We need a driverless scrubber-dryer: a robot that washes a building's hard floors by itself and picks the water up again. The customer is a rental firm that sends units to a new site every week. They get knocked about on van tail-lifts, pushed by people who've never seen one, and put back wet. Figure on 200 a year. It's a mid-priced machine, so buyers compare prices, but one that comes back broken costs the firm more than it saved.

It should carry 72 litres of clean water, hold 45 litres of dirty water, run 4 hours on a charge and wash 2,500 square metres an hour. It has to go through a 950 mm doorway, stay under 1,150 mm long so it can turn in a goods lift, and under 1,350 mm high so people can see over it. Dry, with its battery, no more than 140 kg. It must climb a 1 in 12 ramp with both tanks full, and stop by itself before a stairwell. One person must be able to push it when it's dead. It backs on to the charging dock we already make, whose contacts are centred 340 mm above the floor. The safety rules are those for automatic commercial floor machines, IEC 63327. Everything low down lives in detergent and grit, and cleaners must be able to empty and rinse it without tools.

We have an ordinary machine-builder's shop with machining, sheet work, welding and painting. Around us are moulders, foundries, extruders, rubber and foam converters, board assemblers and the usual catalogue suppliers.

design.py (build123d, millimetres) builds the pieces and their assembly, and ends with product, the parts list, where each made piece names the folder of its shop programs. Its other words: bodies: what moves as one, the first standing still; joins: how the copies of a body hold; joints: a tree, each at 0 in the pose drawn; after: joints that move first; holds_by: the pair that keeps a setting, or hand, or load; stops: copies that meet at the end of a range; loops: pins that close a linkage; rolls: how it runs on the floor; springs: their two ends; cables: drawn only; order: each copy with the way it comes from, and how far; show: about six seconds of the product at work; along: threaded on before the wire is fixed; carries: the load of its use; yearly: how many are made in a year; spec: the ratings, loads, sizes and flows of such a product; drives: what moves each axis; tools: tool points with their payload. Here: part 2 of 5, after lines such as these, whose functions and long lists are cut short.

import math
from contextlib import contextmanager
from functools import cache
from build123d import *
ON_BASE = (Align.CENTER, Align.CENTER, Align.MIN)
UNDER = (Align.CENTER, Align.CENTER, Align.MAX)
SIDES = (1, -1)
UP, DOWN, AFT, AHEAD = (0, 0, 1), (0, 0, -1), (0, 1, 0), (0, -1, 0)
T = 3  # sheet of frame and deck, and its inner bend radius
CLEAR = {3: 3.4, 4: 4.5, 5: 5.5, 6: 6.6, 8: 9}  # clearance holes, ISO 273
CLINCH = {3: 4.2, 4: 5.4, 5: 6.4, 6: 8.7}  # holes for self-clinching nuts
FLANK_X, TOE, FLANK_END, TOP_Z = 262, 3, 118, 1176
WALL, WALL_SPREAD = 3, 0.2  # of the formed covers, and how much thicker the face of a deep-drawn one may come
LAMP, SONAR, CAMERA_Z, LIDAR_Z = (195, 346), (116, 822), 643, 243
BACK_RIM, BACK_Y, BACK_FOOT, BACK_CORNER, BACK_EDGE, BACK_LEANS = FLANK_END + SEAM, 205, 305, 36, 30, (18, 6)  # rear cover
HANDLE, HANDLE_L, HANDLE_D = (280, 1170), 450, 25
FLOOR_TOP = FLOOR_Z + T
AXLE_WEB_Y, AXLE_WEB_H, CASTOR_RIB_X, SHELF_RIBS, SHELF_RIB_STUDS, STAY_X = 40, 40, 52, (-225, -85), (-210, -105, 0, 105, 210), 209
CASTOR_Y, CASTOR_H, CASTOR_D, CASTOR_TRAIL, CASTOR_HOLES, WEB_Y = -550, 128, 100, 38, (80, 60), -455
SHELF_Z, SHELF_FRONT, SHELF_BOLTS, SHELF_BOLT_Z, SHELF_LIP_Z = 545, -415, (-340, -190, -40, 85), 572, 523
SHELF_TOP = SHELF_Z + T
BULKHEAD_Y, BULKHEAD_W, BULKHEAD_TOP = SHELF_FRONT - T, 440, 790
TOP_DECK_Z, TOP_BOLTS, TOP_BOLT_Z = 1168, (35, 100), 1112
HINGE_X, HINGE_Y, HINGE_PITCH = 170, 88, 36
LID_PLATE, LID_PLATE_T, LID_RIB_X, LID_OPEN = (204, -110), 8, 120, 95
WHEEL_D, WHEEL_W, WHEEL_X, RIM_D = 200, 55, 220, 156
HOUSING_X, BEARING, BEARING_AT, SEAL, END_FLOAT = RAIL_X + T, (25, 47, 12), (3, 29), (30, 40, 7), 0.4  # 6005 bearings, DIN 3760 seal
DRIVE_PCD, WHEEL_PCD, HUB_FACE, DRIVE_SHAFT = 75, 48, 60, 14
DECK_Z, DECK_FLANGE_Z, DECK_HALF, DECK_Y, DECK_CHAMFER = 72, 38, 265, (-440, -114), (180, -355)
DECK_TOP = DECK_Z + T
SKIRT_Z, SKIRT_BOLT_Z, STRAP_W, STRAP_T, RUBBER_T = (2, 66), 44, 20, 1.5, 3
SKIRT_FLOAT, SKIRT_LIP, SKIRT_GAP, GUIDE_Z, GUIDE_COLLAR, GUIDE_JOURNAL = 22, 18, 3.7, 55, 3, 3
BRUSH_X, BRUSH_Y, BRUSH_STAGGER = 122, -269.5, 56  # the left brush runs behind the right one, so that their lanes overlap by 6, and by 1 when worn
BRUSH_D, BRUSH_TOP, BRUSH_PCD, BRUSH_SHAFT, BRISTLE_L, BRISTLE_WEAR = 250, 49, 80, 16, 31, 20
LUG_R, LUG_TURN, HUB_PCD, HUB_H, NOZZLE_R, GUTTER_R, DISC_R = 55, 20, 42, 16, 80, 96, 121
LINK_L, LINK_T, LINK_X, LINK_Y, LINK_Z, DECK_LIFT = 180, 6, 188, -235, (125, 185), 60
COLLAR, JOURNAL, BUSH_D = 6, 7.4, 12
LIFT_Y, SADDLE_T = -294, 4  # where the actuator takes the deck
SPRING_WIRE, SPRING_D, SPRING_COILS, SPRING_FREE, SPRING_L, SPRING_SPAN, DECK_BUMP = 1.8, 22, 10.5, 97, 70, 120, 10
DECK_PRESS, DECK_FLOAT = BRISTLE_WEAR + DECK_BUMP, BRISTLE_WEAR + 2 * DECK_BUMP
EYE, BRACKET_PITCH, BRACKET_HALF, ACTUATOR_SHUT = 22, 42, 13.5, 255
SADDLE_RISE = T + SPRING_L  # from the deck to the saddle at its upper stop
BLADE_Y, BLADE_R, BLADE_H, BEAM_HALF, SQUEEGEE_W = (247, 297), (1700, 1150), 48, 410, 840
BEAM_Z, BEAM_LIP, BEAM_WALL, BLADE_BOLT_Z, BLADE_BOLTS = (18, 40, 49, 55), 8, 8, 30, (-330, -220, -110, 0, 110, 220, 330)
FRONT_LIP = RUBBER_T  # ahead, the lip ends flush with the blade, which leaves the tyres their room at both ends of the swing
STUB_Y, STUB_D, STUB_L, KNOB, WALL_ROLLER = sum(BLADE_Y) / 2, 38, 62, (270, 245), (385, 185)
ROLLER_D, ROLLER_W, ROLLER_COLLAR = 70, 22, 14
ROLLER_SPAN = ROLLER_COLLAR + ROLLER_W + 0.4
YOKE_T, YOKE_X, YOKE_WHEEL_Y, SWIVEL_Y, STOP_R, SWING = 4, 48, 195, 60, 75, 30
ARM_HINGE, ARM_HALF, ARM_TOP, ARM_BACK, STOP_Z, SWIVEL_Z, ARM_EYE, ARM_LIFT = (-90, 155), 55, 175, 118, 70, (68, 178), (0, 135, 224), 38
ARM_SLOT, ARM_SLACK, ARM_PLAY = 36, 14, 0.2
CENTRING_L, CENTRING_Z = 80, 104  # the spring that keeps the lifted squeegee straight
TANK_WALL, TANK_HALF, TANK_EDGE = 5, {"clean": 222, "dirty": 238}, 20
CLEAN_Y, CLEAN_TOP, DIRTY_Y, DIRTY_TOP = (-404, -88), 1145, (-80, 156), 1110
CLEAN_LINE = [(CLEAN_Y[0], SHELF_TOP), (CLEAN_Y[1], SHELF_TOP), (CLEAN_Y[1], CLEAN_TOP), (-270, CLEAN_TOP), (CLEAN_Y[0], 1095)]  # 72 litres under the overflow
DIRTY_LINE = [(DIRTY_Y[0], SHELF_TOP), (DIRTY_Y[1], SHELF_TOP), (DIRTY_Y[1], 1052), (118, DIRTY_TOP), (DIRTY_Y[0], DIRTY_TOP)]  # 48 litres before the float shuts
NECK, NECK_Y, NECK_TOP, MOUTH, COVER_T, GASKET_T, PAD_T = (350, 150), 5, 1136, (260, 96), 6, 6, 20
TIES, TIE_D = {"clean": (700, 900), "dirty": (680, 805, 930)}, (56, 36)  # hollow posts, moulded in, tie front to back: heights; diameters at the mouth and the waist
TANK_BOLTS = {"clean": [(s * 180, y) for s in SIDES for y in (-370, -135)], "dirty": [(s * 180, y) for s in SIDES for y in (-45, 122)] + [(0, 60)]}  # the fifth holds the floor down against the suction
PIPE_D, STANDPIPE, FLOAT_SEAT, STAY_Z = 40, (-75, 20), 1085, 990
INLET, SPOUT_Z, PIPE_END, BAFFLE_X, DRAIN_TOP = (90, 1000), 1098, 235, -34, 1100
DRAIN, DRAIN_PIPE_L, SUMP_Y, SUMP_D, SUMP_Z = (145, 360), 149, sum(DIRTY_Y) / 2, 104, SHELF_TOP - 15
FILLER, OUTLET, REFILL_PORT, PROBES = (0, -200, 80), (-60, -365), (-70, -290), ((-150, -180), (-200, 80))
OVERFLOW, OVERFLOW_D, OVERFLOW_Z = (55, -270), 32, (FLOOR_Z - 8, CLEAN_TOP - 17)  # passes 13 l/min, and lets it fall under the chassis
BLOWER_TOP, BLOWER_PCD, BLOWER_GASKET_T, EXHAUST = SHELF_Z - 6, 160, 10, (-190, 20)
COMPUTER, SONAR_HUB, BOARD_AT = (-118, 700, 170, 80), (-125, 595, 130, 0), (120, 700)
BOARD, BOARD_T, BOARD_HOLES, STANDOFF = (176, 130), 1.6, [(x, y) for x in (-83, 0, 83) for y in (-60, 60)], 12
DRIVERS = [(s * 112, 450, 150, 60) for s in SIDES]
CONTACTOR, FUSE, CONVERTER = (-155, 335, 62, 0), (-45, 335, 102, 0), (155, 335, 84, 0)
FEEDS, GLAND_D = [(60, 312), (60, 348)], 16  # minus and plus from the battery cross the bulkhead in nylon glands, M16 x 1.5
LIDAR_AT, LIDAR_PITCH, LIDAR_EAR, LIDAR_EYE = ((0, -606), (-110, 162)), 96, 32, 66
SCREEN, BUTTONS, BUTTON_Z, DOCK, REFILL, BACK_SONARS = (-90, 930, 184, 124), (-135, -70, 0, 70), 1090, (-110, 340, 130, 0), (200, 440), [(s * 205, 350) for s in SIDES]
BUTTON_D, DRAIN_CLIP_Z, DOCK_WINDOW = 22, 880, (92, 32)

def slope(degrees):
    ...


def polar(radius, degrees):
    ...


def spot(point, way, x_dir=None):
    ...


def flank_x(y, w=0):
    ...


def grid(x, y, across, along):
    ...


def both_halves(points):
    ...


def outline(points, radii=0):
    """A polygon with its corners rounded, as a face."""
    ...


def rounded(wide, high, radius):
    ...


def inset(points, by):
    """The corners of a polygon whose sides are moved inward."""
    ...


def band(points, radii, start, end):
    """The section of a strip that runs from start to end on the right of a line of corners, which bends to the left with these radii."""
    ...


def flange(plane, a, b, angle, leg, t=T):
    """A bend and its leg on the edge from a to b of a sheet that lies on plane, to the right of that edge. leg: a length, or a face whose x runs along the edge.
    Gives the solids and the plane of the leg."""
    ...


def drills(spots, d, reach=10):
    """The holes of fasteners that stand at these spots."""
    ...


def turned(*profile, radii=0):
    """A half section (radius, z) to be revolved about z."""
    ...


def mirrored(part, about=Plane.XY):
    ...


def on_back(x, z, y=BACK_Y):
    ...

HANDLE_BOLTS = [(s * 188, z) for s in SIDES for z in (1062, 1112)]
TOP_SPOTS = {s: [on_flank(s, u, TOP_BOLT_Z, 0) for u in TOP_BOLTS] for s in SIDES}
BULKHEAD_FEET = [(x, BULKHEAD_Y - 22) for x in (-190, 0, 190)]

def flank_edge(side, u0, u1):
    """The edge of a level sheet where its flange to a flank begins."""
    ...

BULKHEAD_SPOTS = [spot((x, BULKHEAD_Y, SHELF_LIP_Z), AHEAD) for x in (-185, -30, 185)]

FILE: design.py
CAMERA_SEAT, CAMERA_Y, CAMERA_PITCH = CAMERA_Z - 13, -614, 45
CAMERA_BODY, CAMERA_GASKET_T, CAMERA_GASKET_W = (91, 26), 8, 9
CAMERA_BOLTS = grid(0, CAMERA_SEAT - 26, 36, 0)
BOARD_POSTS = [(BOARD_AT[0] + x, BOARD_AT[1] + y) for x, y in BOARD_HOLES]
BULKHEAD_WAYS = [(0, 387, 300, 32), (0, 460, 48, 70)]


@cache
def make_bulkhead():
    """x across, y up, z ahead."""
    half, low = BULKHEAD_W / 2 - 2 * T, FLOOR_TOP + 2 * T
    with BuildPart() as wall:
        with BuildSketch():
            add(outline(both_halves([(half, low), (half, BULKHEAD_TOP)])))
            for x, z, wide, high in BULKHEAD_WAYS:
                with Locations((x, z)):
                    RectangleRounded(wide, high, 12, mode=Mode.SUBTRACT)
            for points, d in (([p for unit in (COMPUTER, SONAR_HUB, *DRIVERS, CONTACTOR, FUSE, CONVERTER) for p in grid(*unit)] + CAMERA_BOLTS, CLINCH[4]), (BOARD_POSTS, CLINCH[3]), (FEEDS, GLAND_D + 0.2),
                              ([(s.origin.X, s.origin.Z) for s in BULKHEAD_SPOTS], CLEAR[5])):
                with Locations(*points):
                    Circle(d / 2, mode=Mode.SUBTRACT)
        extrude(amount=T)
        add([*flange(Plane.XY, (half, BULKHEAD_TOP - 5), (half, low + 40), 90, 18)[0], *flange(Plane.XY, (-half, low + 40), (-half, BULKHEAD_TOP - 5), 90, 18)[0], *flange(Plane.XY, (half - 5, low), (5 - half, low), 90, 32)[0]])
        add(flange(Plane.XY, (5 - half, BULKHEAD_TOP), (half - 5, BULKHEAD_TOP), 60, 80)[0])  # a roof over the electrics, which sheds spilt water behind them
        add(drills([spot((x, FLOOR_TOP, SHELF_FRONT - y), AFT) for x, y in BULKHEAD_FEET], CLEAR[5], 5), mode=Mode.SUBTRACT)
    return wall.part


@cache
def make_camera_bracket():
    plane, back = Plane.XY.offset(CAMERA_SEAT - T), BULKHEAD_Y - 2 * T
    with BuildPart() as bracket:
        with BuildSketch(plane):
            add(outline(both_halves([(30, back), (30, CAMERA_Y - 9)]), (0, 5, 5, 0)))
            with Locations(*grid(0, CAMERA_Y, CAMERA_PITCH, 0)):
                Circle(CLEAR[3] / 2, mode=Mode.SUBTRACT)
        extrude(amount=T)
        add(flange(plane, (-30, back), (30, back), -90, 32)[0])
        add(drills([spot((x, BULKHEAD_Y, z), AHEAD) for x, z in CAMERA_BOLTS], CLEAR[4]), mode=Mode.SUBTRACT)
    return bracket.part


@cache
def make_camera_gasket():
    """Closed-cell foam, bonded round the inside of the nose's window; it stretches over the camera as the nose goes on."""
    with BuildPart() as gasket:
        with BuildSketch():
            SlotOverall(*(size + 2 * CAMERA_GASKET_W for size in CAMERA_BODY))
            SlotOverall(*(size - 2 for size in CAMERA_BODY), mode=Mode.SUBTRACT)
        extrude(amount=CAMERA_GASKET_T)
    return gasket.part


HINGE_BOLTS = {way: [(s * HINGE_X + i * HINGE_PITCH / 2, HINGE_Y + way * HINGE_PITCH / 2) for s in SIDES for i in SIDES] for way in SIDES}


@cache
def make_top_deck():
    plane, half, knee = Plane.XY.offset(TOP_DECK_Z - T), STAY_X + T + 2, 160
    with BuildPart() as deck:
        with BuildSketch(plane):
            add(outline(both_halves([(LID_PLATE[0] + 4, HINGE_Y + 2), (LID_PLATE[0] + 4, 10), (flank_x(10, -3 * T), 10), (flank_x(FLANK_END, -3 * T), FLANK_END), (half, FLANK_END), (half, knee)])))
            with Locations(*HINGE_BOLTS[1]):
                Circle(CLINCH[6] / 2, mode=Mode.SUBTRACT)
        extrude(amount=T)
        slant = (BACK_Y - WALL - 2 * T - knee) * math.sqrt(2)
        solids, chamfered = flange(plane, (-half, knee), (half, knee), -45, outline([(0, 0), (2 * half, 0), (2 * half, slant), (0, slant)]))
        add([*solids, *flange(chamfered, (0, slant), (2 * half, slant), -45, 85)[0]])
        add([solid for s in SIDES for solid in flange(plane, *flank_edge(s, 16, 113), -90, TOP_DECK_Z - 2 * T - TOP_BOLT_Z + 12)[0]])
        add([*drills([*TOP_SPOTS[1], *TOP_SPOTS[-1]], CLINCH[6]), *drills([on_back(*p) for p in HANDLE_BOLTS], CLINCH[6]), *drills([on_back(x, BUTTON_Z) for x in BUTTONS], BUTTON_D + 14)], mode=Mode.SUBTRACT)
    return deck.part


@cache
def make_handle_stay():
    """Welded into the top deck's corner, ahead of the handle and beside the hinge; x runs aft, y up."""
    top, back = TOP_DECK_Z - T, BACK_Y - WALL - T
    with BuildPart() as stay:
        extrude(outline([(20, top), (156, top), (back, top - 45), (back, 1046), (back - 17, 1046), (132, 1120), (20, top - 15)], (0, 0, 0, 0, 6, 30, 6)), amount=T, dir=UP)
    return stay.part


@cache
def make_lid_plate():
    with BuildPart() as plate:
        with BuildSketch():
            add(outline(both_halves([(160, LID_PLATE[1]), (LID_PLATE[0], 10), (LID_PLATE[0], HINGE_Y - 2)]), 8))
            with Locations(*HINGE_BOLTS[-1]):
                Circle(CLEAR[6] / 2, mode=Mode.SUBTRACT)
        extrude(amount=LID_PLATE_T)
    return plate.part


@cache
def make_lid_pad():
    """Soft foam by which the shut lid lies on the tank's cover; it takes up the 5 either way by which the tank's height may stray."""
    with BuildPart() as pad:
        extrude(rounded(70, 40, 8), amount=PAD_T, dir=UP)
    return pad.part


HANDLE_CHEEK_X, HANDLE_T = 214, 4


@cache
def make_left_handle_bracket():
    plane, back, low, high = Plane.YZ.offset(HANDLE_CHEEK_X), BACK_Y + 2 * HANDLE_T, 1044, 1132
    with BuildPart() as bracket:
        with BuildSketch(plane):
            add(outline([(back, low), (back + 14, low), (HANDLE[0] + 21, HANDLE[1] - 45), (HANDLE[0] + 21, HANDLE[1] + 20), (HANDLE[0] - 25, HANDLE[1] + 20), (back + 14, high), (back, high)], (0, 8, 20, 18, 18, 8, 0)))
            with Locations(HANDLE):
                Circle(HANDLE_D / 2 + 0.15, mode=Mode.SUBTRACT)
        extrude(amount=HANDLE_T)
        add(flange(plane, (back, low), (back, high), -90, 38, HANDLE_T)[0])
        add(drills([on_back(*p) for p in HANDLE_BOLTS[:2]], CLEAR[6]), mode=Mode.SUBTRACT)
    return bracket.part


@cache
def make_right_handle_bracket():
    return mirrored(make_left_handle_bracket(), Plane.YZ)


def tube(d, wall, length):
    with BuildPart() as part:
        with BuildSketch():
            Circle(d / 2)
            Circle(d / 2 - wall, mode=Mode.SUBTRACT)
        extrude(amount=length)
    return part.part


@cache
def make_handle_tube():
    return tube(HANDLE_D, 2, HANDLE_L)


# ======== Tanks: rotomoulded
def tank_ribs(wall, faces, heights, deep=6):
    """Troughs across the large walls, which keep them from warping."""
    return [Solid.make_cylinder(45 + wall, 600, Plane.YZ.offset(-300).shift_origin((-300, y + way * (45 - deep), z))) for y, way in zip(faces, (-1, 1)) for z in heights]


def tank_block(key, line, wall):
    half = TANK_HALF[key] - wall
    body = Solid.extrude(Plane.YZ.offset(-half) * outline(inset(line, wall), TANK_EDGE + 4 - wall), (2 * half, 0, 0))
    return body.fillet(TANK_EDGE - wall, [e for face in body.faces().filter_by(Axis.X) for e in face.edges()])


def tank_troughs(wall, places):
    """The same along the sides and the floor."""
    return [Solid.make_cylinder(45 + wall, 800, spot((x, 200, z), AHEAD, (x, 0, 0) if x else DOWN)) for x, z in places]


def tank_ties(key, wall, faces):
    """Each mould half carries a cone of every tie; they meet at the parting."""
    half, (mouth, waist) = (faces[1] - faces[0]) / 2 + 1, (d / 2 + wall for d in TIE_D)
    post = Solid.revolve(turned((0, -half), (mouth, -half), (waist, 0), (mouth, half), (0, half)), 360, Axis.Z)
    return [spot((0, sum(faces) / 2, z), AFT, UP) * post for z in TIES[key]]


def dented(body, dents, radius):
    """The body less these dents, with their rims rounded."""
    cut = body.cut(*dents).solid()
    return cut.fillet(radius, new_edges(body, *dents, combined=cut))


@cache
def clean_body(wall):
    sides = [(s * (TANK_HALF["clean"] + 39), z) for s in SIDES for z in (630, 800, 980)]
    body = dented(tank_block("clean", CLEAN_LINE, wall), tank_ribs(wall, CLEAN_Y, TIES["clean"], 12), 10 - wall)
    return dented(body, tank_ties("clean", wall, CLEAN_Y), 8 - wall).cut(*tank_troughs(wall, [(0, SHELF_TOP - 39), *sides])).solid()


@cache
def dirty_body(wall):
    neck = Solid.extrude(Pos(0, NECK_Y, DIRTY_TOP - 40) * rounded(NECK[0] - 2 * wall, NECK[1] - 2 * wall, 40 - wall), (0, 0, NECK_TOP - DIRTY_TOP + 40 - wall))
    neck = neck.fillet(10 - wall, neck.faces().sort_by(Axis.Z)[-1].edges())
    block = tank_block("dirty", DIRTY_LINE, wall)
    body = block.fuse(neck)
    body = body.fillet(4 + wall, new_edges(block, neck, combined=body))
    body = dented(dented(body, tank_ribs(wall, DIRTY_Y, TIES["dirty"], 14), 10 - wall), tank_ties("dirty", wall, DIRTY_Y), 8 - wall)
    foot = SUMP_D / 2 - (SHELF_TOP - SUMP_Z) - wall * slope(22.5)
    sump = Solid.make_cone(foot, foot + 20, 20, Plane((DRAIN[0], SUMP_Y, SUMP_Z + wall)))
    sides = [(s * (TANK_HALF["dirty"] + 37), z) for s in SIDES for z in (615, 742, 868, 995)]
    return body.fuse(sump).cut(*tank_troughs(wall, sides)).solid()


INSERT_D, FITTING_D, PROBE_D, FLANGE_WALL = 14, 22, 16, 4
TANK_HOLES = {
    "clean": {"insert": ([spot((*p, SHELF_TOP), DOWN) for p in TANK_BOLTS["clean"]], INSERT_D), "probe": ([spot((*PROBES[0], CLEAN_TOP), UP)], PROBE_D),
              "fitting": ([spot((*p, SHELF_TOP), DOWN) for p in (OUTLET, REFILL_PORT)], FITTING_D), "filler": ([spot((*FILLER[:2], CLEAN_TOP), UP)], FILLER[2]),
              "pipe": ([spot((*OVERFLOW, SHELF_TOP), DOWN)], OVERFLOW_D + 2 * FLANGE_WALL)},
    "dirty": {"insert": ([spot((*p, SHELF_TOP), DOWN) for p in TANK_BOLTS["dirty"]], INSERT_D), "probe": ([spot((*PROBES[1], DIRTY_TOP), UP)], PROBE_D),
              "pipe": ([spot((*STANDPIPE, SHELF_TOP), DOWN), on_back(*INLET, DIRTY_Y[1]), spot((DRAIN[0], SUMP_Y, SUMP_Z), DOWN)], PIPE_D + 2 * FLANGE_WALL)}}


def tank_holes(key):
    return [(at, d) for spots, d in TANK_HOLES[key].values() for at in spots]


@cache
def make_clean_tank():
    with BuildPart() as tank:
        add(clean_body(0))
        add([clean_body(TANK_WALL), *(drills([at], d)[0] for at, d in tank_holes("clean"))], mode=Mode.SUBTRACT)
    return tank.part


@cache
def make_recovery_tank():
    with BuildPart() as tank:
        add(dirty_body(0))
        add([dirty_body(TANK_WALL), *(drills([at], d)[0] for at, d in tank_holes("dirty"))], mode=Mode.SUBTRACT)
        with BuildSketch(Plane.XY.offset(NECK_TOP)):
            with Locations((0, NECK_Y)):
                RectangleRounded(*MOUTH, 20)
        extrude(amount=-2 * TANK_WALL, mode=Mode.SUBTRACT)
    return tank.part


@cache
def make_tank_cover():
    """Lies loose on the recovery tank's mouth, whatever its height, and the suction draws it tight; it is lifted by its ears."""
    x, y = MOUTH[0] / 2 + 15, MOUTH[1] / 2 + 15
    with BuildPart() as cover:
        extrude(outline(both_halves([(x, -y), (NECK[0] / 2 + 18, -20), (NECK[0] / 2 + 18, 20), (x, 30), (x, y)]), (20, 8, 8, 4, 25, 25, 4, 8, 8, 20)), amount=COVER_T, dir=UP)
    return cover.part


@cache
def make_lid_gasket():
    with BuildPart() as gasket:
        with BuildSketch():
            RectangleRounded(MOUTH[0] + 26, MOUTH[1] + 26, 33)
            RectangleRounded(MOUTH[0] + 6, MOUTH[1] + 6, 23, mode=Mode.SUBTRACT)
        extrude(amount=GASKET_T)
    return gasket.part


@cache
def make_baffle():
    """Hangs from the cover between the spout and the float, down into the full tank's water; x runs aft, y up."""
    half = MOUTH[1] / 2 - 2
    with BuildPart() as baffle:
        extrude(outline(both_halves([(half, 0), (half, -130)]), (0, 15, 15, 0)), amount=COVER_T, dir=UP)
    return baffle.part


STANDPIPE_Z = (BLOWER_TOP + 2, FLOAT_SEAT)
KNEE, SOCKET_L = 22, 18  # a pipe elbow: from its corner to the pipe's end, and how deep it takes the pipe
PIP_Z, PIP_HOLE, STAY_W, STAY_T, STAY_ENDS = 8, 6, 30, 10, (DIRTY_Y[0] + TANK_WALL - STANDPIPE[1], -8)
TANK_PIPE_L, RISER_L, SPOUT_L = PIPE_END - NECK_Y - KNEE, SPOUT_Z - INLET[1] - 2 * KNEE, 36


@cache
def make_standpipe():
    return tube(PIPE_D, 2, STANDPIPE_Z[1] - STANDPIPE_Z[0])


@cache
def make_pipe_stay():
    """Welded between the standpipe, which is its origin, and the tank's front wall."""
    with BuildPart() as stay:
        with BuildSketch():
            add(outline(both_halves([(STAY_W / 2, y) for y in STAY_ENDS])))
            Circle(PIPE_D / 2, mode=Mode.SUBTRACT)
        extrude(amount=STAY_T)
    return stay.part


@cache
def make_tank_pipe():
    return tube(PIPE_D, 2, TANK_PIPE_L)


@cache
def make_riser():
    return tube(PIPE_D, 2, RISER_L)


@cache
def make_spout():
    with BuildPart() as pipe:
        add(tube(PIPE_D, 2, SPOUT_L))
        add(drills([spot((0, 0, SPOUT_L - PIP_Z), (1, 0, 0))], PIP_HOLE, PIPE_D), mode=Mode.SUBTRACT)  # the basket's pips snap in here
    return pipe.part


@cache
def make_drain_pipe():
    return tube(PIPE_D, 2, DRAIN_PIPE_L)


@cache
def make_overflow_pipe():
    return tube(OVERFLOW_D, 2, OVERFLOW_Z[1] - OVERFLOW_Z[0])


@cache
def make_blower_gasket():
    return tube(66, 11, BLOWER_GASKET_T)  # foam, squeezed to 6 between the blower and the standpipe's flange; it follows the tank's floor as the suction lifts that


# ======== Wheel hubs, along z from the rail's outer face
HOUSING_L = BEARING_AT[1] + BEARING[2] + 1 + SEAL[2]
HOUSING_FLANGE = 8


@cache
def make_bearing_housing():
    seat, bore, shoulder = BEARING[1] / 2, SEAL[1] / 2, BEARING_AT[1] + BEARING[2]
    with BuildPart() as housing:
        revolve(turned((seat + 0.8, 0), (44.5, 0), (45, 0.5), (45, HOUSING_FLANGE - 0.5), (44.5, HOUSING_FLANGE), (29, HOUSING_FLANGE), (29, HOUSING_L - 1), (28, HOUSING_L), (bore + 0.5, HOUSING_L),
                       (bore, HOUSING_L - 0.5), (bore, shoulder), (seat, shoulder), (seat, 0.8)), Axis.Z)
        with PolarLocations(DRIVE_PCD / 2, 4, 45):
            Hole(CLEAR[6] / 2)
    return housing.part


@cache
def make_bearing_spacer():
    """Between the inner rings. The outer rings slide in the housing, between its shoulder and the motor's pilot."""
    return tube(31, 2.9, BEARING_AT[1] - BEARING_AT[0] - BEARING[2])


def keyway(d, length):
    """For a 5 mm key, DIN 6885."""
    return Solid.make_box(d / 2 + 2.3, 5, length, Plane((0, -2.5, 0)))


@cache
def make_wheel_shaft():
    seat, shoulder, back, bore = BEARING[0] / 2, BEARING_AT[1] + BEARING[2], HUB_FACE - 9, DRIVE_SHAFT / 2
    with BuildPart() as shaft:
        revolve(turned((bore + 0.5, 0), (seat - 0.4, 0), (seat, 0.4), (seat, BEARING_AT[0] - 1.3), (11.95, BEARING_AT[0] - 1.3), (11.95, BEARING_AT[0]), (seat, BEARING_AT[0]), (seat, shoulder),  # groove: DIN 471
                       (SEAL[0] / 2 - 0.5, shoulder), (SEAL[0] / 2, shoulder + 1), (SEAL[0] / 2, back), (31.5, back), (32, back + 0.5), (32, HUB_FACE - 0.5), (31.5, HUB_FACE), (12.45, HUB_FACE),
                       (12.45, HUB_FACE + 3.5), (11.95, HUB_FACE + 4), (bore, HUB_FACE + 4), (bore, 0.5)), Axis.Z)
        add(keyway(DRIVE_SHAFT, HUB_FACE + 4), mode=Mode.SUBTRACT)
        with PolarLocations(WHEEL_PCD / 2, 4, 45):
            Hole(3)  # M6
    return shaft.part


# ======== Brush deck
DECK_LINE = [(-DECK_HALF, DECK_Y[1]), (-DECK_HALF, DECK_CHAMFER[1]), (-DECK_CHAMFER[0], DECK_Y[0]), (DECK_CHAMFER[0], DECK_Y[0]), (DECK_HALF, DECK_CHAMFER[1]), (DECK_HALF, DECK_Y[1])]
SKIRT_BEND = 14
SKIRT_SPOTS, GUIDE_SPOTS = ([spot(Vector(*a, z) + (Vector(b) - Vector(a)) * share, (b[1] - a[1], a[0] - b[0], 0), DOWN) for a, b, shares in zip(DECK_LINE, DECK_LINE[1:], runs) for share in shares]
                            for z, runs in ((SKIRT_BOLT_Z, ((0.07, 0.5, 0.9), (0.5,), (0.06, 0.33, 0.67, 0.94), (0.5,), (0.1, 0.5, 0.93))), (GUIDE_Z, ((0.22,), (), (0.18, 0.82), (), (0.78,)))))
DECK_LUG_X = LINK_X - 1 - COLLAR - T
DECK_LUG_BOLTS = [(DECK_LUG_X + 28, LINK_Y + s * 22) for s in SIDES]
BRUSH_AT = [(s * BRUSH_X, BRUSH_Y + s * BRUSH_STAGGER / 2) for s in SIDES]
NOZZLES = [(x - s * NOZZLE_R / 2, y - polar(NOZZLE_R, 60)[1]) for s, (x, y) in zip(SIDES, BRUSH_AT)]
POSTS = grid(0, LIFT_Y, 0, SPRING_SPAN)


@cache
def make_deck_plate():
    plane, corners = Plane.XY.offset(DECK_Z), inset(DECK_LINE, 2 * T)
    with BuildPart() as deck:
        with BuildSketch(plane):
            add(outline(corners))
            with Locations(*BRUSH_AT):
                Circle(20.2, mode=Mode.SUBTRACT)  # the motor's pilot
                with PolarLocations(BRUSH_PCD / 2, 4, 45):
                    Circle(CLEAR[6] / 2, mode=Mode.SUBTRACT)
            for points, d in (([(s * x, y) for s in SIDES for x, y in DECK_LUG_BOLTS] + POSTS, CLEAR[6]), (NOZZLES, 10)):
                with Locations(*points):
                    Circle(d / 2, mode=Mode.SUBTRACT)
        extrude(amount=T)
        for a, b in zip(corners, [*corners[1:], corners[0]]):
            short = (Vector(b) - Vector(a)).normalized() * 6
            add(flange(plane, Vector(b) - short, Vector(a) + short, -90, DECK_Z - T - DECK_FLANGE_Z)[0])
        add(drills(GUIDE_SPOTS, CLINCH[6]), mode=Mode.SUBTRACT)
    return deck.part


def skirt_strip(start, t, low, hole, slot, more=0):
    """A strip round the deck, with a slot at each guide, which may run on upward by more."""
    with BuildPart() as strip:
        extrude(Pos(0, 0, low) * band(DECK_LINE, [SKIRT_BEND] * 4, start, start + t), amount=SKIRT_Z[1] - low, dir=UP)
        add(drills(SKIRT_SPOTS, hole), mode=Mode.SUBTRACT)
        with BuildSketch(*GUIDE_SPOTS):
            with Locations(((SKIRT_FLOAT - more) / 2, 0)):
                SlotCenterToCenter(SKIRT_FLOAT + more - 0.6, slot)
        extrude(amount=start + t + 1, mode=Mode.SUBTRACT)
    return strip.part


@cache
def make_skirt():
    return skirt_strip(SKIRT_GAP + STRAP_T, RUBBER_T, SKIRT_Z[0], CLEAR[5], 22, SKIRT_FLOAT)


@cache
def make_skirt_strap():
    return skirt_strip(SKIRT_GAP, STRAP_T, SKIRT_Z[0] + SKIRT_LIP, CLINCH[5], 10.6)


@cache
def make_skirt_guide():
    return sleeve(GUIDE_COLLAR, GUIDE_JOURNAL)


@cache
def make_deck_lug():
    """Stands on the deck under the links' pins; y runs along the robot"""
    plane, low = Plane.YZ.offset(DECK_LUG_X), DECK_TOP + 2 * T
    with BuildPart() as lug:
        with BuildSketch(plane):
            add(outline(both_halves([(35, low), (35, LINK_Z[0]), (14, LINK_Z[1] + 14)]), (0, 20, 10, 10, 20, 0)))
            with Locations(*((0, z) for z in LINK_Z)):
                Circle(CLEAR[6] / 2, mode=Mode.SUBTRACT)
        extrude(amount=T)
        add(flange(plane, (35, low), (-35, low), 90, 34)[0])
        add(drills([spot((x, y - LINK_Y, DECK_TOP), UP) for x, y in DECK_LUG_BOLTS], CLEAR[6]), mode=Mode.SUBTRACT)
    return lug.part


@cache
def make_link():
    with BuildPart() as link:
        with BuildSketch():
            with Locations((LINK_L / 2, 0)):
                SlotCenterToCenter(LINK_L, 26)
                with GridLocations(LINK_L, 0, 2, 1):
                    Circle(BUSH_D / 2, mode=Mode.SUBTRACT)
        extrude(amount=LINK_T)
    return link.part


def sleeve(collar, journal):
    """A pin of 10 that an M6 screw clamps to a plate"""
    with BuildPart() as part:
        revolve(turned((3.1, 0), (8.7, 0), (9, 0.3), (9, collar - 0.3), (8.7, collar), (4.97, collar), (4.97, collar + journal - 0.4), (4.57, collar + journal), (3.1, collar + journal)), Axis.Z)
    return part.part


@cache
def make_pivot_sleeve():
    return sleeve(COLLAR, JOURNAL)


LINK_GROOVE, LINK_THREAD = (9, COLLAR + JOURNAL, COLLAR + JOURNAL + 1.15), 11  # groove: DIN 6799


@cache
def make_link_pin():
    """Clipped into its link on the bench; an M6 screw from outside draws it on to the rail"""
    d, low, high = LINK_GROOVE
    with BuildPart() as pin:
        revolve(turned((3, 0), (8.7, 0), (9, 0.3), (9, COLLAR - 0.3), (8.7, COLLAR), (4.97, COLLAR), (4.97, low), (d / 2, low), (d / 2, high), (4.97, high), (4.97, high + 2), (4.57, high + 2.4),
                       (2.5, high + 2.4), (2.5, LINK_THREAD), (3, LINK_THREAD)), Axis.Z)
    return pin.part


@cache
def make_roller_sleeve():
    return sleeve(ROLLER_COLLAR, ROLLER_SPAN - ROLLER_COLLAR)


@cache
def make_roller():
    r = ROLLER_D / 2
    with BuildPart() as roller:
        revolve(turned((5.1, 0), (r, 0), (r, ROLLER_W), (5.1, ROLLER_W), radii=(0, 5, 5, 0)), Axis.Z)
    return roller.part


@cache
def make_brush_hub():
    r = BRUSH_SHAFT / 2
    with BuildPart() as hub:
        revolve(turned((r, 0), (27, 0), (27.5, 0.5), (27.5, HUB_H - 1), (26.5, HUB_H), (r + 0.5, HUB_H), (r, HUB_H - 0.5)), Axis.Z)
        add(keyway(BRUSH_SHAFT, HUB_H), mode=Mode.SUBTRACT)
        with PolarLocations(HUB_PCD / 2, 3, 60):
            Hole(2.5)  # M5
    return hub.part


@cache
def make_brush_driver():
    """The brush's three studs come up through the wide ends of the keyholes, and a short turn takes each past the nib of a spring finger, which gives 0.5.
    The drive presses them into their seats; the plate is turned over for the other hand"""
    arc = lambda out, start, end: CenterArc((0, 0), LUG_R + out, start, end - start, mode=Mode.PRIVATE).edge()
    with BuildPart() as driver:
        with BuildSketch():
            Circle(LUG_R + 15)
            Circle(CLEAR[6] / 2, mode=Mode.SUBTRACT)
            with PolarLocations(HUB_PCD / 2, 3, 60):
                Circle(CLEAR[5] / 2, mode=Mode.SUBTRACT)
            with PolarLocations(0, 3):
                SlotArc(arc(0, 0, LUG_TURN), 8.4, mode=Mode.SUBTRACT)
                SlotArc(arc(3.3, -32, 0), 1.6, mode=Mode.SUBTRACT)
                with Locations(polar(LUG_R + 5.1, 3)):
                    Circle(1.6)
                SlotArc(arc(7.2, -32, LUG_TURN), 2, mode=Mode.SUBTRACT)
                with Locations(polar(LUG_R, LUG_TURN)):
                    Circle(7.7, mode=Mode.SUBTRACT)
        extrude(amount=T)
    return driver.part


def strip_plate(holes, wide, t, large=()):
    """A flat strip along y with M6 holes, and larger ones (y, diameter)."""
    holes = [*((y, CLEAR[6]) for y in holes), *large]
    with BuildPart() as strip:
        with BuildSketch():
            add(outline(both_halves([(wide / 2, min(holes)[0] - wide / 2), (wide / 2, max(holes)[0] + wide / 2)]), 6))
            for y, d in holes:
                with Locations((0, y)):
                    Circle(d / 2, mode=Mode.SUBTRACT)
        extrude(amount=t)
    return strip.part


@cache
def make_saddle():
    """The deck's actuator presses it down on the springs, and lifts the deck by it under the posts' washers"""
    return strip_plate([s * BRACKET_PITCH / 2 for s in SIDES], 32, SADDLE_T, [(s * SPRING_SPAN / 2, 10.6) for s in SIDES])


POST_THREAD = 16


@cache
def make_spring_post():
    """Its collar seats the spring, and its step is the saddle's lower stop"""
    step, top, seat, guide = SADDLE_RISE - DECK_FLOAT, SADDLE_RISE + SADDLE_T, SPRING_D / 2 + 0.5, SPRING_D / 2 - SPRING_WIRE - 0.7
    with BuildPart() as post:
        revolve(turned((3, 0), (seat - 0.3, 0), (seat, 0.3), (seat, T), (guide, T), (guide, step - 1), (guide - 1, step), (5, step), (5, top - 0.4), (4.6, top),
                       (3, top), (3, top - POST_THREAD), (0, top - POST_THREAD), (0, POST_THREAD), (3, POST_THREAD)), Axis.Z)  # M6 in both ends
    return post.part


@cache
def make_deck_spring():
    return tube(SPRING_D, SPRING_WIRE, SPRING_L)


PIN_GRIP = 27.4


@cache
def make_actuator_pin():
    with BuildPart() as pin:
        revolve(turned((0, 2.5), (4.5, 2.5), (5, 2), (5, 0), (3, 0), (3, -PIN_GRIP), (2.5, -PIN_GRIP), (2.5, -PIN_GRIP - 0.75), (3, -PIN_GRIP - 0.75), (3, -PIN_GRIP - 2.5), (2.5, -PIN_GRIP - 3), (0, -PIN_GRIP - 3)), Axis.Z)  # groove: DIN 6799
    return pin.part


# ======== Squeegee
def blade_centre(k):
    return Vector(0, BLADE_Y[k] - BLADE_R[k], 0)


def blade_arc(k, out, half):
    """Three points of the arc that lies out from the front (0) or rear (1) blade's seat."""
    r = BLADE_R[k] + out * (2 * k - 1)
    return [(x, blade_centre(k).Y + math.sqrt(r * r - x * x)) for x in (-half, 0, half)]


def crescent(ahead, aft, half):
    front, rear = blade_arc(0, ahead, half), blade_arc(1, aft, half)
    return Face(Wire([Edge.make_three_point_arc(*front), Edge.make_line(front[2], rear[2]), Edge.make_three_point_arc(*rear[::-1]), Edge.make_line(rear[0], front[0])]))


def blade_spots(k, out=0):
    ways = [Vector(*polar(1, 90 - math.degrees(math.asin(x / BLADE_R[k])))) for x in BLADE_BOLTS]
    return [spot(blade_centre(k) + way * BLADE_R[k] + Vector(0, 0, BLADE_BOLT_Z), way * (2 * k - 1)).offset(out) for way in ways]


def beam_top():
    """The beam's lip, with an ear at each end for a wall roller."""
    with BuildSketch() as top:
        add(crescent(FRONT_LIP, BEAM_LIP, BEAM_HALF))
        with Locations(*((s * WALL_ROLLER[0], WALL_ROLLER[1] + 10) for s in SIDES)):
            SlotCenterToCenter(20, 26, rotation=90)
    return Face(top.sketch.face().outer_wire().offset_2d(5.5).offset_2d(-5.5))


def beam_channel():
    return Face(crescent(-BEAM_WALL - 5.5, -BEAM_WALL - 5.5, BLADE_BOLTS[-1] + 12).outer_wire().offset_2d(5.5))


@cache
def make_squeegee_beam():
    foot, roof, lip, top = BEAM_Z
    with BuildPart() as beam:
        extrude(Pos(0, 0, lip) * beam_top(), amount=top - lip, dir=UP)
        core = crescent(0, 0, BEAM_HALF - 8)
        extrude(Pos(0, 0, foot) * core, amount=lip - foot, dir=UP)
        extrude(Pos(0, 0, foot) * beam_channel(), amount=roof - foot, dir=UP, mode=Mode.SUBTRACT)  # suction channel
        with Locations((0, STUB_Y, top)):
            CounterBoreHole(16, STUB_D / 2 + 0.05, 12, 16)
        with Locations(*((s * KNOB[0], KNOB[1], top) for s in SIDES)):
            Hole(4, top - roof)  # M8
        with Locations(*((s * WALL_ROLLER[0], WALL_ROLLER[1], top) for s in SIDES)):
            Hole(CLEAR[6] / 2, 7)
        add(drills([*blade_spots(0), *blade_spots(1)], 5, BEAM_WALL + 1), mode=Mode.SUBTRACT)  # M5
    return beam.part


def blade_strip(k, start, t, low, high, half, notches=()):
    near, far = (BLADE_R[k] + out * (2 * k - 1) for out in (start, start + t))
    turn = math.degrees(math.asin(half / max(near, far)))
    section = lambda angle, z0, z1, more=0: Plane(blade_centre(k), polar(1, angle), polar(1, angle - 90)) * outline([(min(near, far) - more, z0), (max(near, far) + more, z0), (max(near, far) + more, z1), (min(near, far) - more, z1)])
    with BuildPart() as strip:
        revolve(section(90 - turn, low, high), Axis(blade_centre(k), UP), 2 * turn)
        for angle in notches:
            revolve(section(angle - 0.1, -1, 8, 1), Axis(blade_centre(k), UP), 0.2, mode=Mode.SUBTRACT)  # lets the water in
        add(drills(blade_spots(k), CLEAR[5]), mode=Mode.SUBTRACT)
    return strip.part


@cache
def make_front_blade():
    return blade_strip(0, 0, RUBBER_T, 0, BLADE_H, BEAM_HALF + 2, [90 + 3 * k - 10.5 for k in range(8)])


@cache
def make_rear_blade():
    return blade_strip(1, 0, RUBBER_T, 0, BLADE_H, SQUEEGEE_W / 2)


@cache
def make_front_strap():
    return blade_strip(0, RUBBER_T, STRAP_T, BLADE_BOLT_Z - STRAP_W / 2, BLADE_BOLT_Z + STRAP_W / 2, BEAM_HALF - 10)


@cache
def make_rear_strap():
    return blade_strip(1, RUBBER_T, STRAP_T, BLADE_BOLT_Z - STRAP_W / 2, BLADE_BOLT_Z + STRAP_W / 2, BEAM_HALF - 10)


@cache
def make_suction_stub():
    return tube(STUB_D, 3, STUB_L)


YOKE_TOP = BEAM_Z[3] + YOKE_T


@cache
def make_yoke():
    """The knobs' slots open aft, so that the beam pulls out if it strikes something"""
    plane, edge = Plane.XY.offset(BEAM_Z[3]), YOKE_X - 2 * YOKE_T
    with BuildPart() as yoke:
        with BuildSketch(plane):
            add(outline(both_halves([(28, SWIVEL_Y - 22), (edge, 110), (edge, 236), (KNOB[0] + 22, KNOB[1] - 20), (KNOB[0] + 22, KNOB[1] + 14), (24, 300), (24, 248)]), (20, 0, 4, 8, 8, 6, 22) + (22, 6, 8, 8, 4, 0, 20)))
            with Locations(*((s * KNOB[0], KNOB[1] + 15) for s in SIDES)):
                SlotCenterToCenter(30, CLEAR[8], rotation=90, mode=Mode.SUBTRACT)
            for y, d in ((SWIVEL_Y, 8.2), (SWIVEL_Y + STOP_R, CLEAR[6])):
                with Locations((0, y)):
                    Circle(d / 2, mode=Mode.SUBTRACT)
        extrude(amount=YOKE_T)
        for s in SIDES:
            add(flange(plane, *[(s * edge, YOKE_WHEEL_Y + way * 20) for way in (s, -s)], -90, 29, YOKE_T)[0])
        with BuildSketch(Plane.YZ):
            with Locations((YOKE_WHEEL_Y, ROLLER_D / 2 + 2.5)):
                SlotCenterToCenter(5, CLEAR[6], rotation=90)
        extrude(amount=YOKE_X + 1, both=True, mode=Mode.SUBTRACT)
    return yoke.part


SWIVEL_L = SWIVEL_Z[1] + 1.3 - YOKE_TOP

@cache
def make_swivel_pin():
    collar = SWIVEL_Z[0] - 1 - YOKE_TOP
    with BuildPart() as pin:
        revolve(turned((4, 0), (12, 0), (12.5, 0.5), (12.5, collar - 0.5), (12, collar), (7.97, collar), (7.97, SWIVEL_L - 0.8), (7.17, SWIVEL_L), (4, SWIVEL_L), (4, SWIVEL_L - 18), (0, SWIVEL_L - 18), (0, 18), (4, 18)), Axis.Z)  # M8 in both ends
    return pin.part


@cache
def make_swivel_tube():
    with BuildPart() as part:
        add(tube(25, 4, SWIVEL_Z[1] - SWIVEL_Z[0]))
        Cylinder(9, SWIVEL_Z[1] - SWIVEL_Z[0], align=ON_BASE, mode=Mode.SUBTRACT)  # drilled out and reamed for the bushes after welding
    return part.part


@cache
def make_squeegee_arm():
    plane, half, front, back = Plane.XY.offset(ARM_TOP - T), ARM_HALF - 2 * T, -52, ARM_BACK
    knee = ARM_TOP - 2 * T
    cheek = [(front, 0), (front - 8, 0), (ARM_HINGE[0] - 16, -2), (ARM_HINGE[0] - 16, 30), (38, 30), (44, knee - STOP_Z + 6), (back, knee - STOP_Z + 6), (back, 0)]  # y, and the depth under the bend
    with BuildPart() as arm:
        with BuildSketch(plane):
            add(outline(both_halves([(half, front), (half, back)])))
            with Locations((0, SWIVEL_Y)):
                Circle(25.3 / 2, mode=Mode.SUBTRACT)
        extrude(amount=T)
        for s, start, end in ((1, back, front), (-1, front, back)):
            add(flange(plane, (s * half, start), (s * half, end), -90, outline([((start - y) * s, z) for y, z in cheek], (0, 0, 12, 12, 10, 5, 5, 0)))[0])
        add(drills([spot((0, *ARM_HINGE), (1, 0, 0))], BUSH_D, ARM_HALF + 1), mode=Mode.SUBTRACT)
    return arm.part


@cache
def make_lift_lug():
    """A pair is welded on the arm; the actuator's pin lifts it by the top of their slots. x runs aft, y up"""
    _, y, z = ARM_EYE
    with BuildPart() as lug:
        with BuildSketch():
            add(outline([(SWIVEL_Y + 16, ARM_TOP), (y + 13, ARM_TOP), (y + 13, z + 13), (y - 12, z + 13)], (0, 6, 10, 10)))
            with Locations((y, z - ARM_SLOT / 2)):
                SlotOverall(ARM_SLOT + 6, 6.3, rotation=90, mode=Mode.SUBTRACT)
        extrude(amount=T)
    return lug.part


SPRING_EYE, CENTRING_WIRE = 4.5, 1.2
CENTRING_Y = SWIVEL_Y + STOP_R - 3 - CENTRING_WIRE / 2 + SPRING_EYE  # the middle of the eye that lies round the stop pin's bolt


@cache
def make_spring_tail():
    """Welded under the arm, behind the swivel tube; the centring spring hooks into its hole. x runs aft, y up"""
    y, top = CENTRING_Y + CENTRING_L + SPRING_EYE, ARM_TOP - T
    with BuildPart() as tail:
        with BuildSketch():
            add(outline([(SWIVEL_Y + 14, top), (ARM_BACK, top), (ARM_BACK + 4, top - 12), (y + 9, top - 40), (y + 9, CENTRING_Z - 8), (y - 5, CENTRING_Z - 8), (y - 5, CENTRING_Z + 14), (SWIVEL_Y + 14, top - 25)], (0, 0, 4, 10, 4, 4, 6, 4)))
            with Locations((y + 0.9, CENTRING_Z)):
                Circle(1.75, mode=Mode.SUBTRACT)
        extrude(amount=T)
    return tail.part


@cache
def make_centring_spring():
    """Along z from the middle of one eye. Its 25 N right the beam with 3.7 N m a radian; lifted, the beam's weight turns it aside with 1.5."""
    with BuildPart() as spring:
        with Locations((0, 0, SPRING_EYE)):
            add(tube(2 * SPRING_EYE + CENTRING_WIRE, CENTRING_WIRE, CENTRING_L - 2 * SPRING_EYE))
        with Locations((0, 0, SPRING_EYE + 0.8), (0, 0, CENTRING_L - SPRING_EYE - 0.8)):
            Cylinder(CENTRING_WIRE / 2, 2 * SPRING_EYE, rotation=(0, 90, 0))  # the wire crosses over to each eye
        with Locations((0, 0, 0), (0, 0, CENTRING_L)):
            Torus(SPRING_EYE, CENTRING_WIRE / 2, rotation=(90, 0, 0))
    return spring.part


@cache
def make_stop_plate():
    """Holds the swivel tube's foot; the ends of its slot stop the swing. The swivel is its origin"""
    with BuildPart() as plate:
        with BuildSketch():
            add(outline(both_halves([(ARM_HALF - T, -12), (ARM_HALF - T, 59), (ARM_HALF + 6, 59), (ARM_HALF + 6, STOP_R + 6), (25, STOP_R + 19)]), (0, 0, 3, 8, 20, 20, 8, 3, 0, 0)))
            Circle(19)
            Circle(25.3 / 2, mode=Mode.SUBTRACT)
            SlotArc(CenterArc((0, 0), STOP_R, 90 - SWING + 0.23, 2 * SWING - 0.46, mode=Mode.PRIVATE).edge(), 18.6, mode=Mode.SUBTRACT)
        extrude(amount=T)
    return plate.part


@cache
def make_control_board():
    """Conformally coated. Stop button, brake release, bumper and drive enable each have a sealed socket that no other plug fits"""
    with BuildPart() as board:
        with BuildSketch():
            Rectangle(*BOARD)
            with Locations(*BOARD_HOLES):
                Circle(1.6, mode=Mode.SUBTRACT)
        extrude(amount=BOARD_T)
    return board.part


# ======== Standard parts
HEADS = {"ISO7380": {4: (7.6, 2.2), 5: (9.5, 2.75), 6: (10.5, 3.3), 8: (14, 4.4)}, "ISO4762": {6: (10, 6), 8: (13, 8)}, "ISO7045": {3: (5.6, 2.4)}, "ISO10642": {6: (13.4, 3.72)}}
LOCK_NUTS = {6: (10, 7)}
CLINCH_BODY = {4: (7.9, 2), 5: (8.7, 2), 6: (11, 4)}
WASHERS, PLAIN_WASHERS = {6: (6.4, 18, 1.6), 8: (8.4, 24, 2)}, {4: (4.3, 9, 0.8), 5: (5.3, 10, 1), 6: (6.4, 12, 1.6)}  # ISO 7093 and ISO 7089
TIGHT = 0.04  # a side, where a part is pushed into or onto plastic


def revolved(*profile, radii=0):
    with BuildPart() as part:
        revolve(turned(*profile, radii=radii), Axis.Z)
    return part.part


def catch(d, grip):
    """The barb of a push-in part, from the head's side: it springs out behind a wall grip thick."""
    return [(d / 2, -grip), (d / 2 + 0.4, -grip), (d / 2, -grip - 3)]


def push_in(head, d, grip, length, dome=0):
    """A round unit in a slit sleeve, whose catches hold it in a hole of d. head: its outline from the axis to the flange's edge."""
    with BuildPart() as part:
        add(revolved(*head, (d / 2, 0), *catch(d, grip), (d / 2 - 1, -grip - 3), (d / 2 - 1, 0), (d / 2 - 2, 0), (d / 2 - 2, -length), (0, -length), radii=(0, dome)))
        with PolarLocations(d / 2, 4):
            Box(3.2, 0.3 * d, grip + 3, align=UNDER, mode=Mode.SUBTRACT)
    return part.part


def ring(bore, d, high):
    return tube(d, (d - bore) / 2, high)


@cache
def make_screw(kind, d, length):
    wide, high = HEADS[kind][d]
    r, top = wide / 2, 0 if kind == "ISO10642" else high
    head = {"ISO4762": [(r, high), (r, 0), (d / 2, 0)], "ISO10642": [(r, 0), (d / 2, d / 2 - r)]}.get(kind, [(0.6 * r, high), (r, 0.3 * high), (r, 0), (d / 2, 0)])
    with BuildPart() as screw:
        revolve(turned((0, top), *head, (d / 2, -length), (0, -length)), Axis.Z)
        with BuildSketch(Plane.XY.offset(top)):
            RegularPolygon(0.36 * d, 6)
        extrude(amount=-0.6 * high, mode=Mode.SUBTRACT)
    return screw.part


def hexagon(d, flats, high):
    with BuildPart() as nut:
        with BuildSketch():
            RegularPolygon(flats / 2, 6, major_radius=False)
            Circle(d / 2, mode=Mode.SUBTRACT)
        extrude(amount=high)
    return nut.part


@cache
def make_lock_nut(d):
    return hexagon(d, *LOCK_NUTS[d])


@cache
def make_weld_nut():
    return hexagon(8, 14, 6.5)


@cache
def make_panel_nut():
    return hexagon(BUTTON_D, 26, 4)


@cache
def make_clinch_nut(d):
    wide, high = CLINCH_BODY[d]
    return revolved((d / 2, -0.9), (CLINCH[d] / 2, -0.9), (CLINCH[d] / 2, 0), (wide / 2, 0), (wide / 2, high), (d / 2, high))


@cache
def make_washer(d):
    return ring(*WASHERS[d])


@cache
def make_plain_washer(d):
    return ring(*PLAIN_WASHERS[d])


@cache
def make_stud(length):
    return revolved((0, 0), (3, 0), (3, length), (0, length))


@cache
def make_standoff():
    return ring(3, CLINCH[3], STANDOFF)


@cache
def make_lidar_spacer():
    return ring(CLEAR[4], 8, LIDAR_EAR)


def bush(bore, length, wide):
    """The flange's face is z = 0, and the sleeve points down."""
    return revolved((bore / 2, 1 - length), (bore / 2 + 1, 1 - length), (bore / 2 + 1, 0), (wide / 2, 0), (wide / 2, 1), (bore / 2, 1))


@cache
def make_pivot_bush():
    return bush(10, 7, 18)


@cache
def make_swivel_bush():
    return bush(16, 12, 24)


def clip(groove, wide, t, gap):
    with BuildPart() as part:
        with BuildSketch():
            Circle(wide / 2)
            Circle(groove / 2, mode=Mode.SUBTRACT)
            Rectangle(gap, wide, align=(Align.CENTER, Align.MAX), mode=Mode.SUBTRACT)
        extrude(amount=t)
    return part.part


@cache
def make_e_clip():
    return clip(5, 11, 0.7, 4.1)


@cache
def make_link_clip():
    return clip(9, 18.5, 1.1, 7.6)


@cache
def make_circlip():
    return clip(23.9, 30, 1.2, 4.2)


@cache
def make_bearing_inner_ring():
    return ring(BEARING[0], 32, BEARING[2])


@cache
def make_bearing_outer_ring():
    return ring(32.2, BEARING[1], BEARING[2])


@cache
def make_shaft_seal():
    bore, r, high = SEAL[0] / 2, SEAL[1] / 2, SEAL[2]
    return revolved((bore, 2), (bore + 1.5, 2), (bore + 1.5, high - 1.5), (r - 1.5, high - 1.5), (r - 1.5, 0), (r, 0), (r, high), (bore, high))


@cache
def make_tube_plug():
    return revolved((0, -12), (HANDLE_D / 2 - 2 + TIGHT, -12), (HANDLE_D / 2 - 2 + TIGHT, 0), (HANDLE_D / 2, 0), (HANDLE_D / 2, 4), (0, 4), radii=(0, 1, 0, 0, 3, 0))


@cache
def make_star_knob():
    with BuildPart() as knob:
        with BuildSketch(Plane.XY.offset(13)):
            Circle(20)
            with PolarLocations(23, 7):
                Circle(6.5, mode=Mode.SUBTRACT)
        extrude(amount=12)
        chamfer(knob.faces().sort_by(Axis.Z)[-1].edges(), 1.2)
        revolve(turned((0, -16), (4, -16), (4, 0), (9, 0), (9, 13), (0, 13)), Axis.Z)
    return knob.part


# ======== Bought units: drives and wheels
def keyed_shaft(d, start, end, key):
    return [Solid.make_cylinder(d / 2, end - start, Plane.XY.offset(start)), Solid.make_box(d / 2 + 2, 5, key[1] - key[0], Plane((0, -2.5, key[0])))]


MOTOR_L, MOTOR_PLUGS = 192, [spot((42, 0, z), (1, 0, 0)) for z in (-95, -120)]  # power with brake, and encoder
BRAKE_RELEASE = {s: spot((0, s * 36, -170), (0, s, 0)) for s in SIDES}  # the hand release takes its pull cable from either side


@cache
def make_traction_motor():
    """From the flange inward: planetary gearbox, motor, brake and encoder"""
    pilot = T + BEARING_AT[0] - END_FLOAT
    with BuildPart() as motor:
        revolve(turned((0, -MOTOR_L), (27, -MOTOR_L), (29, 2 - MOTOR_L), (29, -75), (31, -75), (31, 0), (BEARING[1] / 2, 0), (BEARING[1] / 2, pilot), (18, pilot), (18, 2),
                       (DRIVE_SHAFT / 2 + 0.05, 2), (DRIVE_SHAFT / 2 + 0.05, -21.9), (20.1, -21.9), (20.1, -30.1), (0, -30.1)), Axis.Z)
        extrude(rounded(72, 72, 8) - Face(Wire.make_circle(25)), amount=12, dir=DOWN)
        extrude(Pos(0, 0, -75) * rounded(60, 60, 8), amount=75, dir=DOWN)
        with Locations(*MOTOR_PLUGS):
            Cylinder(8, 14, align=UNDER)
        with Locations(*BRAKE_RELEASE.values()):
            Cylinder(5, 9, align=UNDER)
        with PolarLocations(DRIVE_PCD / 2, 4, 45):
            Hole(3, 12)
    return motor.part


@cache
def make_traction_output():
    with BuildPart() as shaft:
        add([*keyed_shaft(DRIVE_SHAFT, -22, 33, (8, 30)), Solid.make_cylinder(20, 8, Plane.XY.offset(-30))])  # with the planet carrier
    return shaft.part


WHEEL_IN = WHEEL_X - HOUSING_X - HUB_FACE  # from the hub's face to the wheel's inner edge


@cache
def make_wheel_centre():
    r, out = RIM_D / 2, WHEEL_IN + WHEEL_W
    with BuildPart() as centre:
        revolve(turned((12.5, 0), (r - 4, 0), (r - 4, WHEEL_IN), (r, WHEEL_IN), (r, out), (r - 6, out), (r - 9, 6), (36, 6), (33, 8), (12.5, 8)), Axis.Z)
        with BuildSketch():
            with PolarLocations(0, 6):
                add(outline([(38, -7), (66, -22), (66, 22), (38, 7)], 5))
        extrude(amount=out, mode=Mode.SUBTRACT)
        with PolarLocations(WHEEL_PCD / 2, 4, 45):
            Hole(CLEAR[6] / 2)
    return centre.part


@cache
def make_tyre():
    return revolved((RIM_D / 2, WHEEL_IN), (WHEEL_D / 2, WHEEL_IN), (WHEEL_D / 2, WHEEL_IN + WHEEL_W), (RIM_D / 2, WHEEL_IN + WHEEL_W), radii=(0, 10, 10, 0))


@cache
def make_hub_cap():
    return revolved((0, 4.5), (12.5 + TIGHT, 4.5), (12.5 + TIGHT, 8), (16, 8), (15, 11), (0, 11))


CASTOR_AXLE = spot((-CASTOR_TRAIL, 0, CASTOR_D / 2 - CASTOR_H), AFT)


@cache
def make_castor_plate():
    with BuildPart() as plate:
        extrude(rounded(100, 85, 7.5), amount=3, dir=DOWN)
        with GridLocations(*CASTOR_HOLES, 2, 2):
            Hole(CLEAR[8] / 2)
        revolve(turned((0, -3), (23, -3), (29.5, -7.5), (6, -7.5), (6, -15.7), (9, -15.7), (6, -18.7), (0, -18.7)), Axis.Z)  # ball race and king pin
    return plate.part


@cache
def make_castor_fork():
    x, z = CASTOR_AXLE.origin.X, CASTOR_AXLE.origin.Z
    with BuildPart() as fork:
        extrude(Plane.XZ * outline([(32, -13), (32, -23), (x + 6, z - 16), (x - 16, z - 8), (-32, -13)], (0, 0, 10, 10, 0)), amount=24.5, both=True)
        with Locations((0, 0, -15.5)):
            Box(200, 44, 100, align=UNDER, mode=Mode.SUBTRACT)
        revolve(turned((0, -13), (32, -13), (29.5, -7.7), (0, -7.7)), Axis.Z)
        Cylinder(6.1, 40, mode=Mode.SUBTRACT)
        with Locations(CASTOR_AXLE):
            Cylinder(5, 62)
    return fork.part


@cache
def make_castor_wheel():
    r = CASTOR_D / 2
    with BuildPart() as wheel:
        add(revolved(*((a, z * s) for s in SIDES for a, z in [(5.1, 21.8), (11, 21.8), (11, 6), (33, 6), (38, 16), (r, 16)][::s]), radii=(0, 0, 0, 0, 0, 5, 5, 0, 0, 0, 0, 0)).moved(CASTOR_AXLE.location))
    return wheel.part


BRUSH_PLUG = spot((0, -53, 75), AHEAD)


@cache
def make_brush_motor():
    """Stands on its flange: planetary gearbox below, motor above"""
    with BuildPart() as motor:
        revolve(turned((10.05, -T), (20, -T), (20, 0), (48, 0), (48, 12), (46, 12), (46, 52), (43, 54), (43, 114), (38, 120), (0, 120), (0, 30.1), (24.1, 30.1), (24.1, 21.9), (10.05, 21.9)), Axis.Z)
        with Locations(BRUSH_PLUG):
            Cylinder(8, 14, align=UNDER)
        with PolarLocations(BRUSH_PCD / 2, 4, 45):
            Cylinder(3, 12, align=ON_BASE, mode=Mode.SUBTRACT)
    return motor.part


HUB_TOP = BRUSH_TOP + T + HUB_H - DECK_TOP  # under the motor's flange
BRUSH_SHAFT_END = HUB_TOP - HUB_H + 1


@cache
def make_brush_output():
    with BuildPart() as shaft:
        add([*keyed_shaft(BRUSH_SHAFT, BRUSH_SHAFT_END, HUB_TOP, (BRUSH_SHAFT_END + 1, HUB_TOP)), Solid.make_cylinder(10, 22 - HUB_TOP, Plane.XY.offset(HUB_TOP)), Solid.make_cylinder(24, 8, Plane.XY.offset(22))])
        with Locations((0, 0, BRUSH_SHAFT_END)):
            Cylinder(3, 16, align=ON_BASE, mode=Mode.SUBTRACT)
    return shaft.part


@cache
def make_brush_disc():
    """A gutter on top catches the water; its outer wall leans in as a lip, so that the spin drives the water down the holes at its foot, inside the bristles"""
    with BuildPart() as disc:
        revolve(turned((32, BRISTLE_L), (DISC_R, BRISTLE_L), (DISC_R, BRUSH_TOP), (NOZZLE_R + 8, BRUSH_TOP), (GUTTER_R, 38), (NOZZLE_R - 6, 38), (NOZZLE_R - 8, BRUSH_TOP), (32, BRUSH_TOP)), Axis.Z)
        with PolarLocations(LUG_R, 3):
            add(revolved((0, BRUSH_TOP), (4, BRUSH_TOP), (4, BRUSH_TOP + T + 0.2), (7, BRUSH_TOP + T + 0.2), (6, BRUSH_TOP + T + 3), (0, BRUSH_TOP + T + 3)))
        with PolarLocations(GUTTER_R - 5, 12):
            Cylinder(6, 41, align=ON_BASE, mode=Mode.SUBTRACT)
    return disc.part


@cache
def make_bristles():
    with BuildPart() as bristles:
        revolve(turned((GUTTER_R + 4, 0), (BRUSH_D / 2, 0), (DISC_R, BRISTLE_L), (GUTTER_R + 2, BRISTLE_L)), Axis.Z)
    return bristles.part


ACTUATOR_PLUG = spot((-38, 0, 108), UP)


@cache
def make_actuator():
    """Its rear eye is the origin"""
    low, top = 14, ACTUATOR_SHUT - 17
    with BuildPart() as housing:
        with BuildSketch(Plane.XY.offset(low)):
            with Locations((-19, 0)):
                SlotCenterToCenter(38, 44)
        extrude(amount=30)
        revolve(turned((10.15, low + 30), (16.5, low + 30), (16.5, top - 14), (18, top - 14), (18, top), (10.15, top)), Axis.Z)
        with Locations(ACTUATOR_PLUG):
            add(revolved((0, -64), (17, -64), (17, -6), (5, -6), (5, 0), (0, 0), radii=(0, 0, 3, 0, 0, 0)))
        with BuildSketch(Plane.XZ):
            add(outline(both_halves([(10, -10), (10, low)]), (9.9, 0, 0, 9.9)))
            Circle(3.1, mode=Mode.SUBTRACT)
        extrude(amount=10, both=True)
    return housing.part


@cache
def make_actuator_rod():
    """Its eye is the origin."""
    with BuildPart() as rod:
        revolve(turned((0, 45 - ACTUATOR_SHUT), (10, 45 - ACTUATOR_SHUT), (10, 8), (8, 10), (0, 10)), Axis.Z)
        Cylinder(3.1, 30, rotation=(90, 0, 0), mode=Mode.SUBTRACT)
    return rod.part
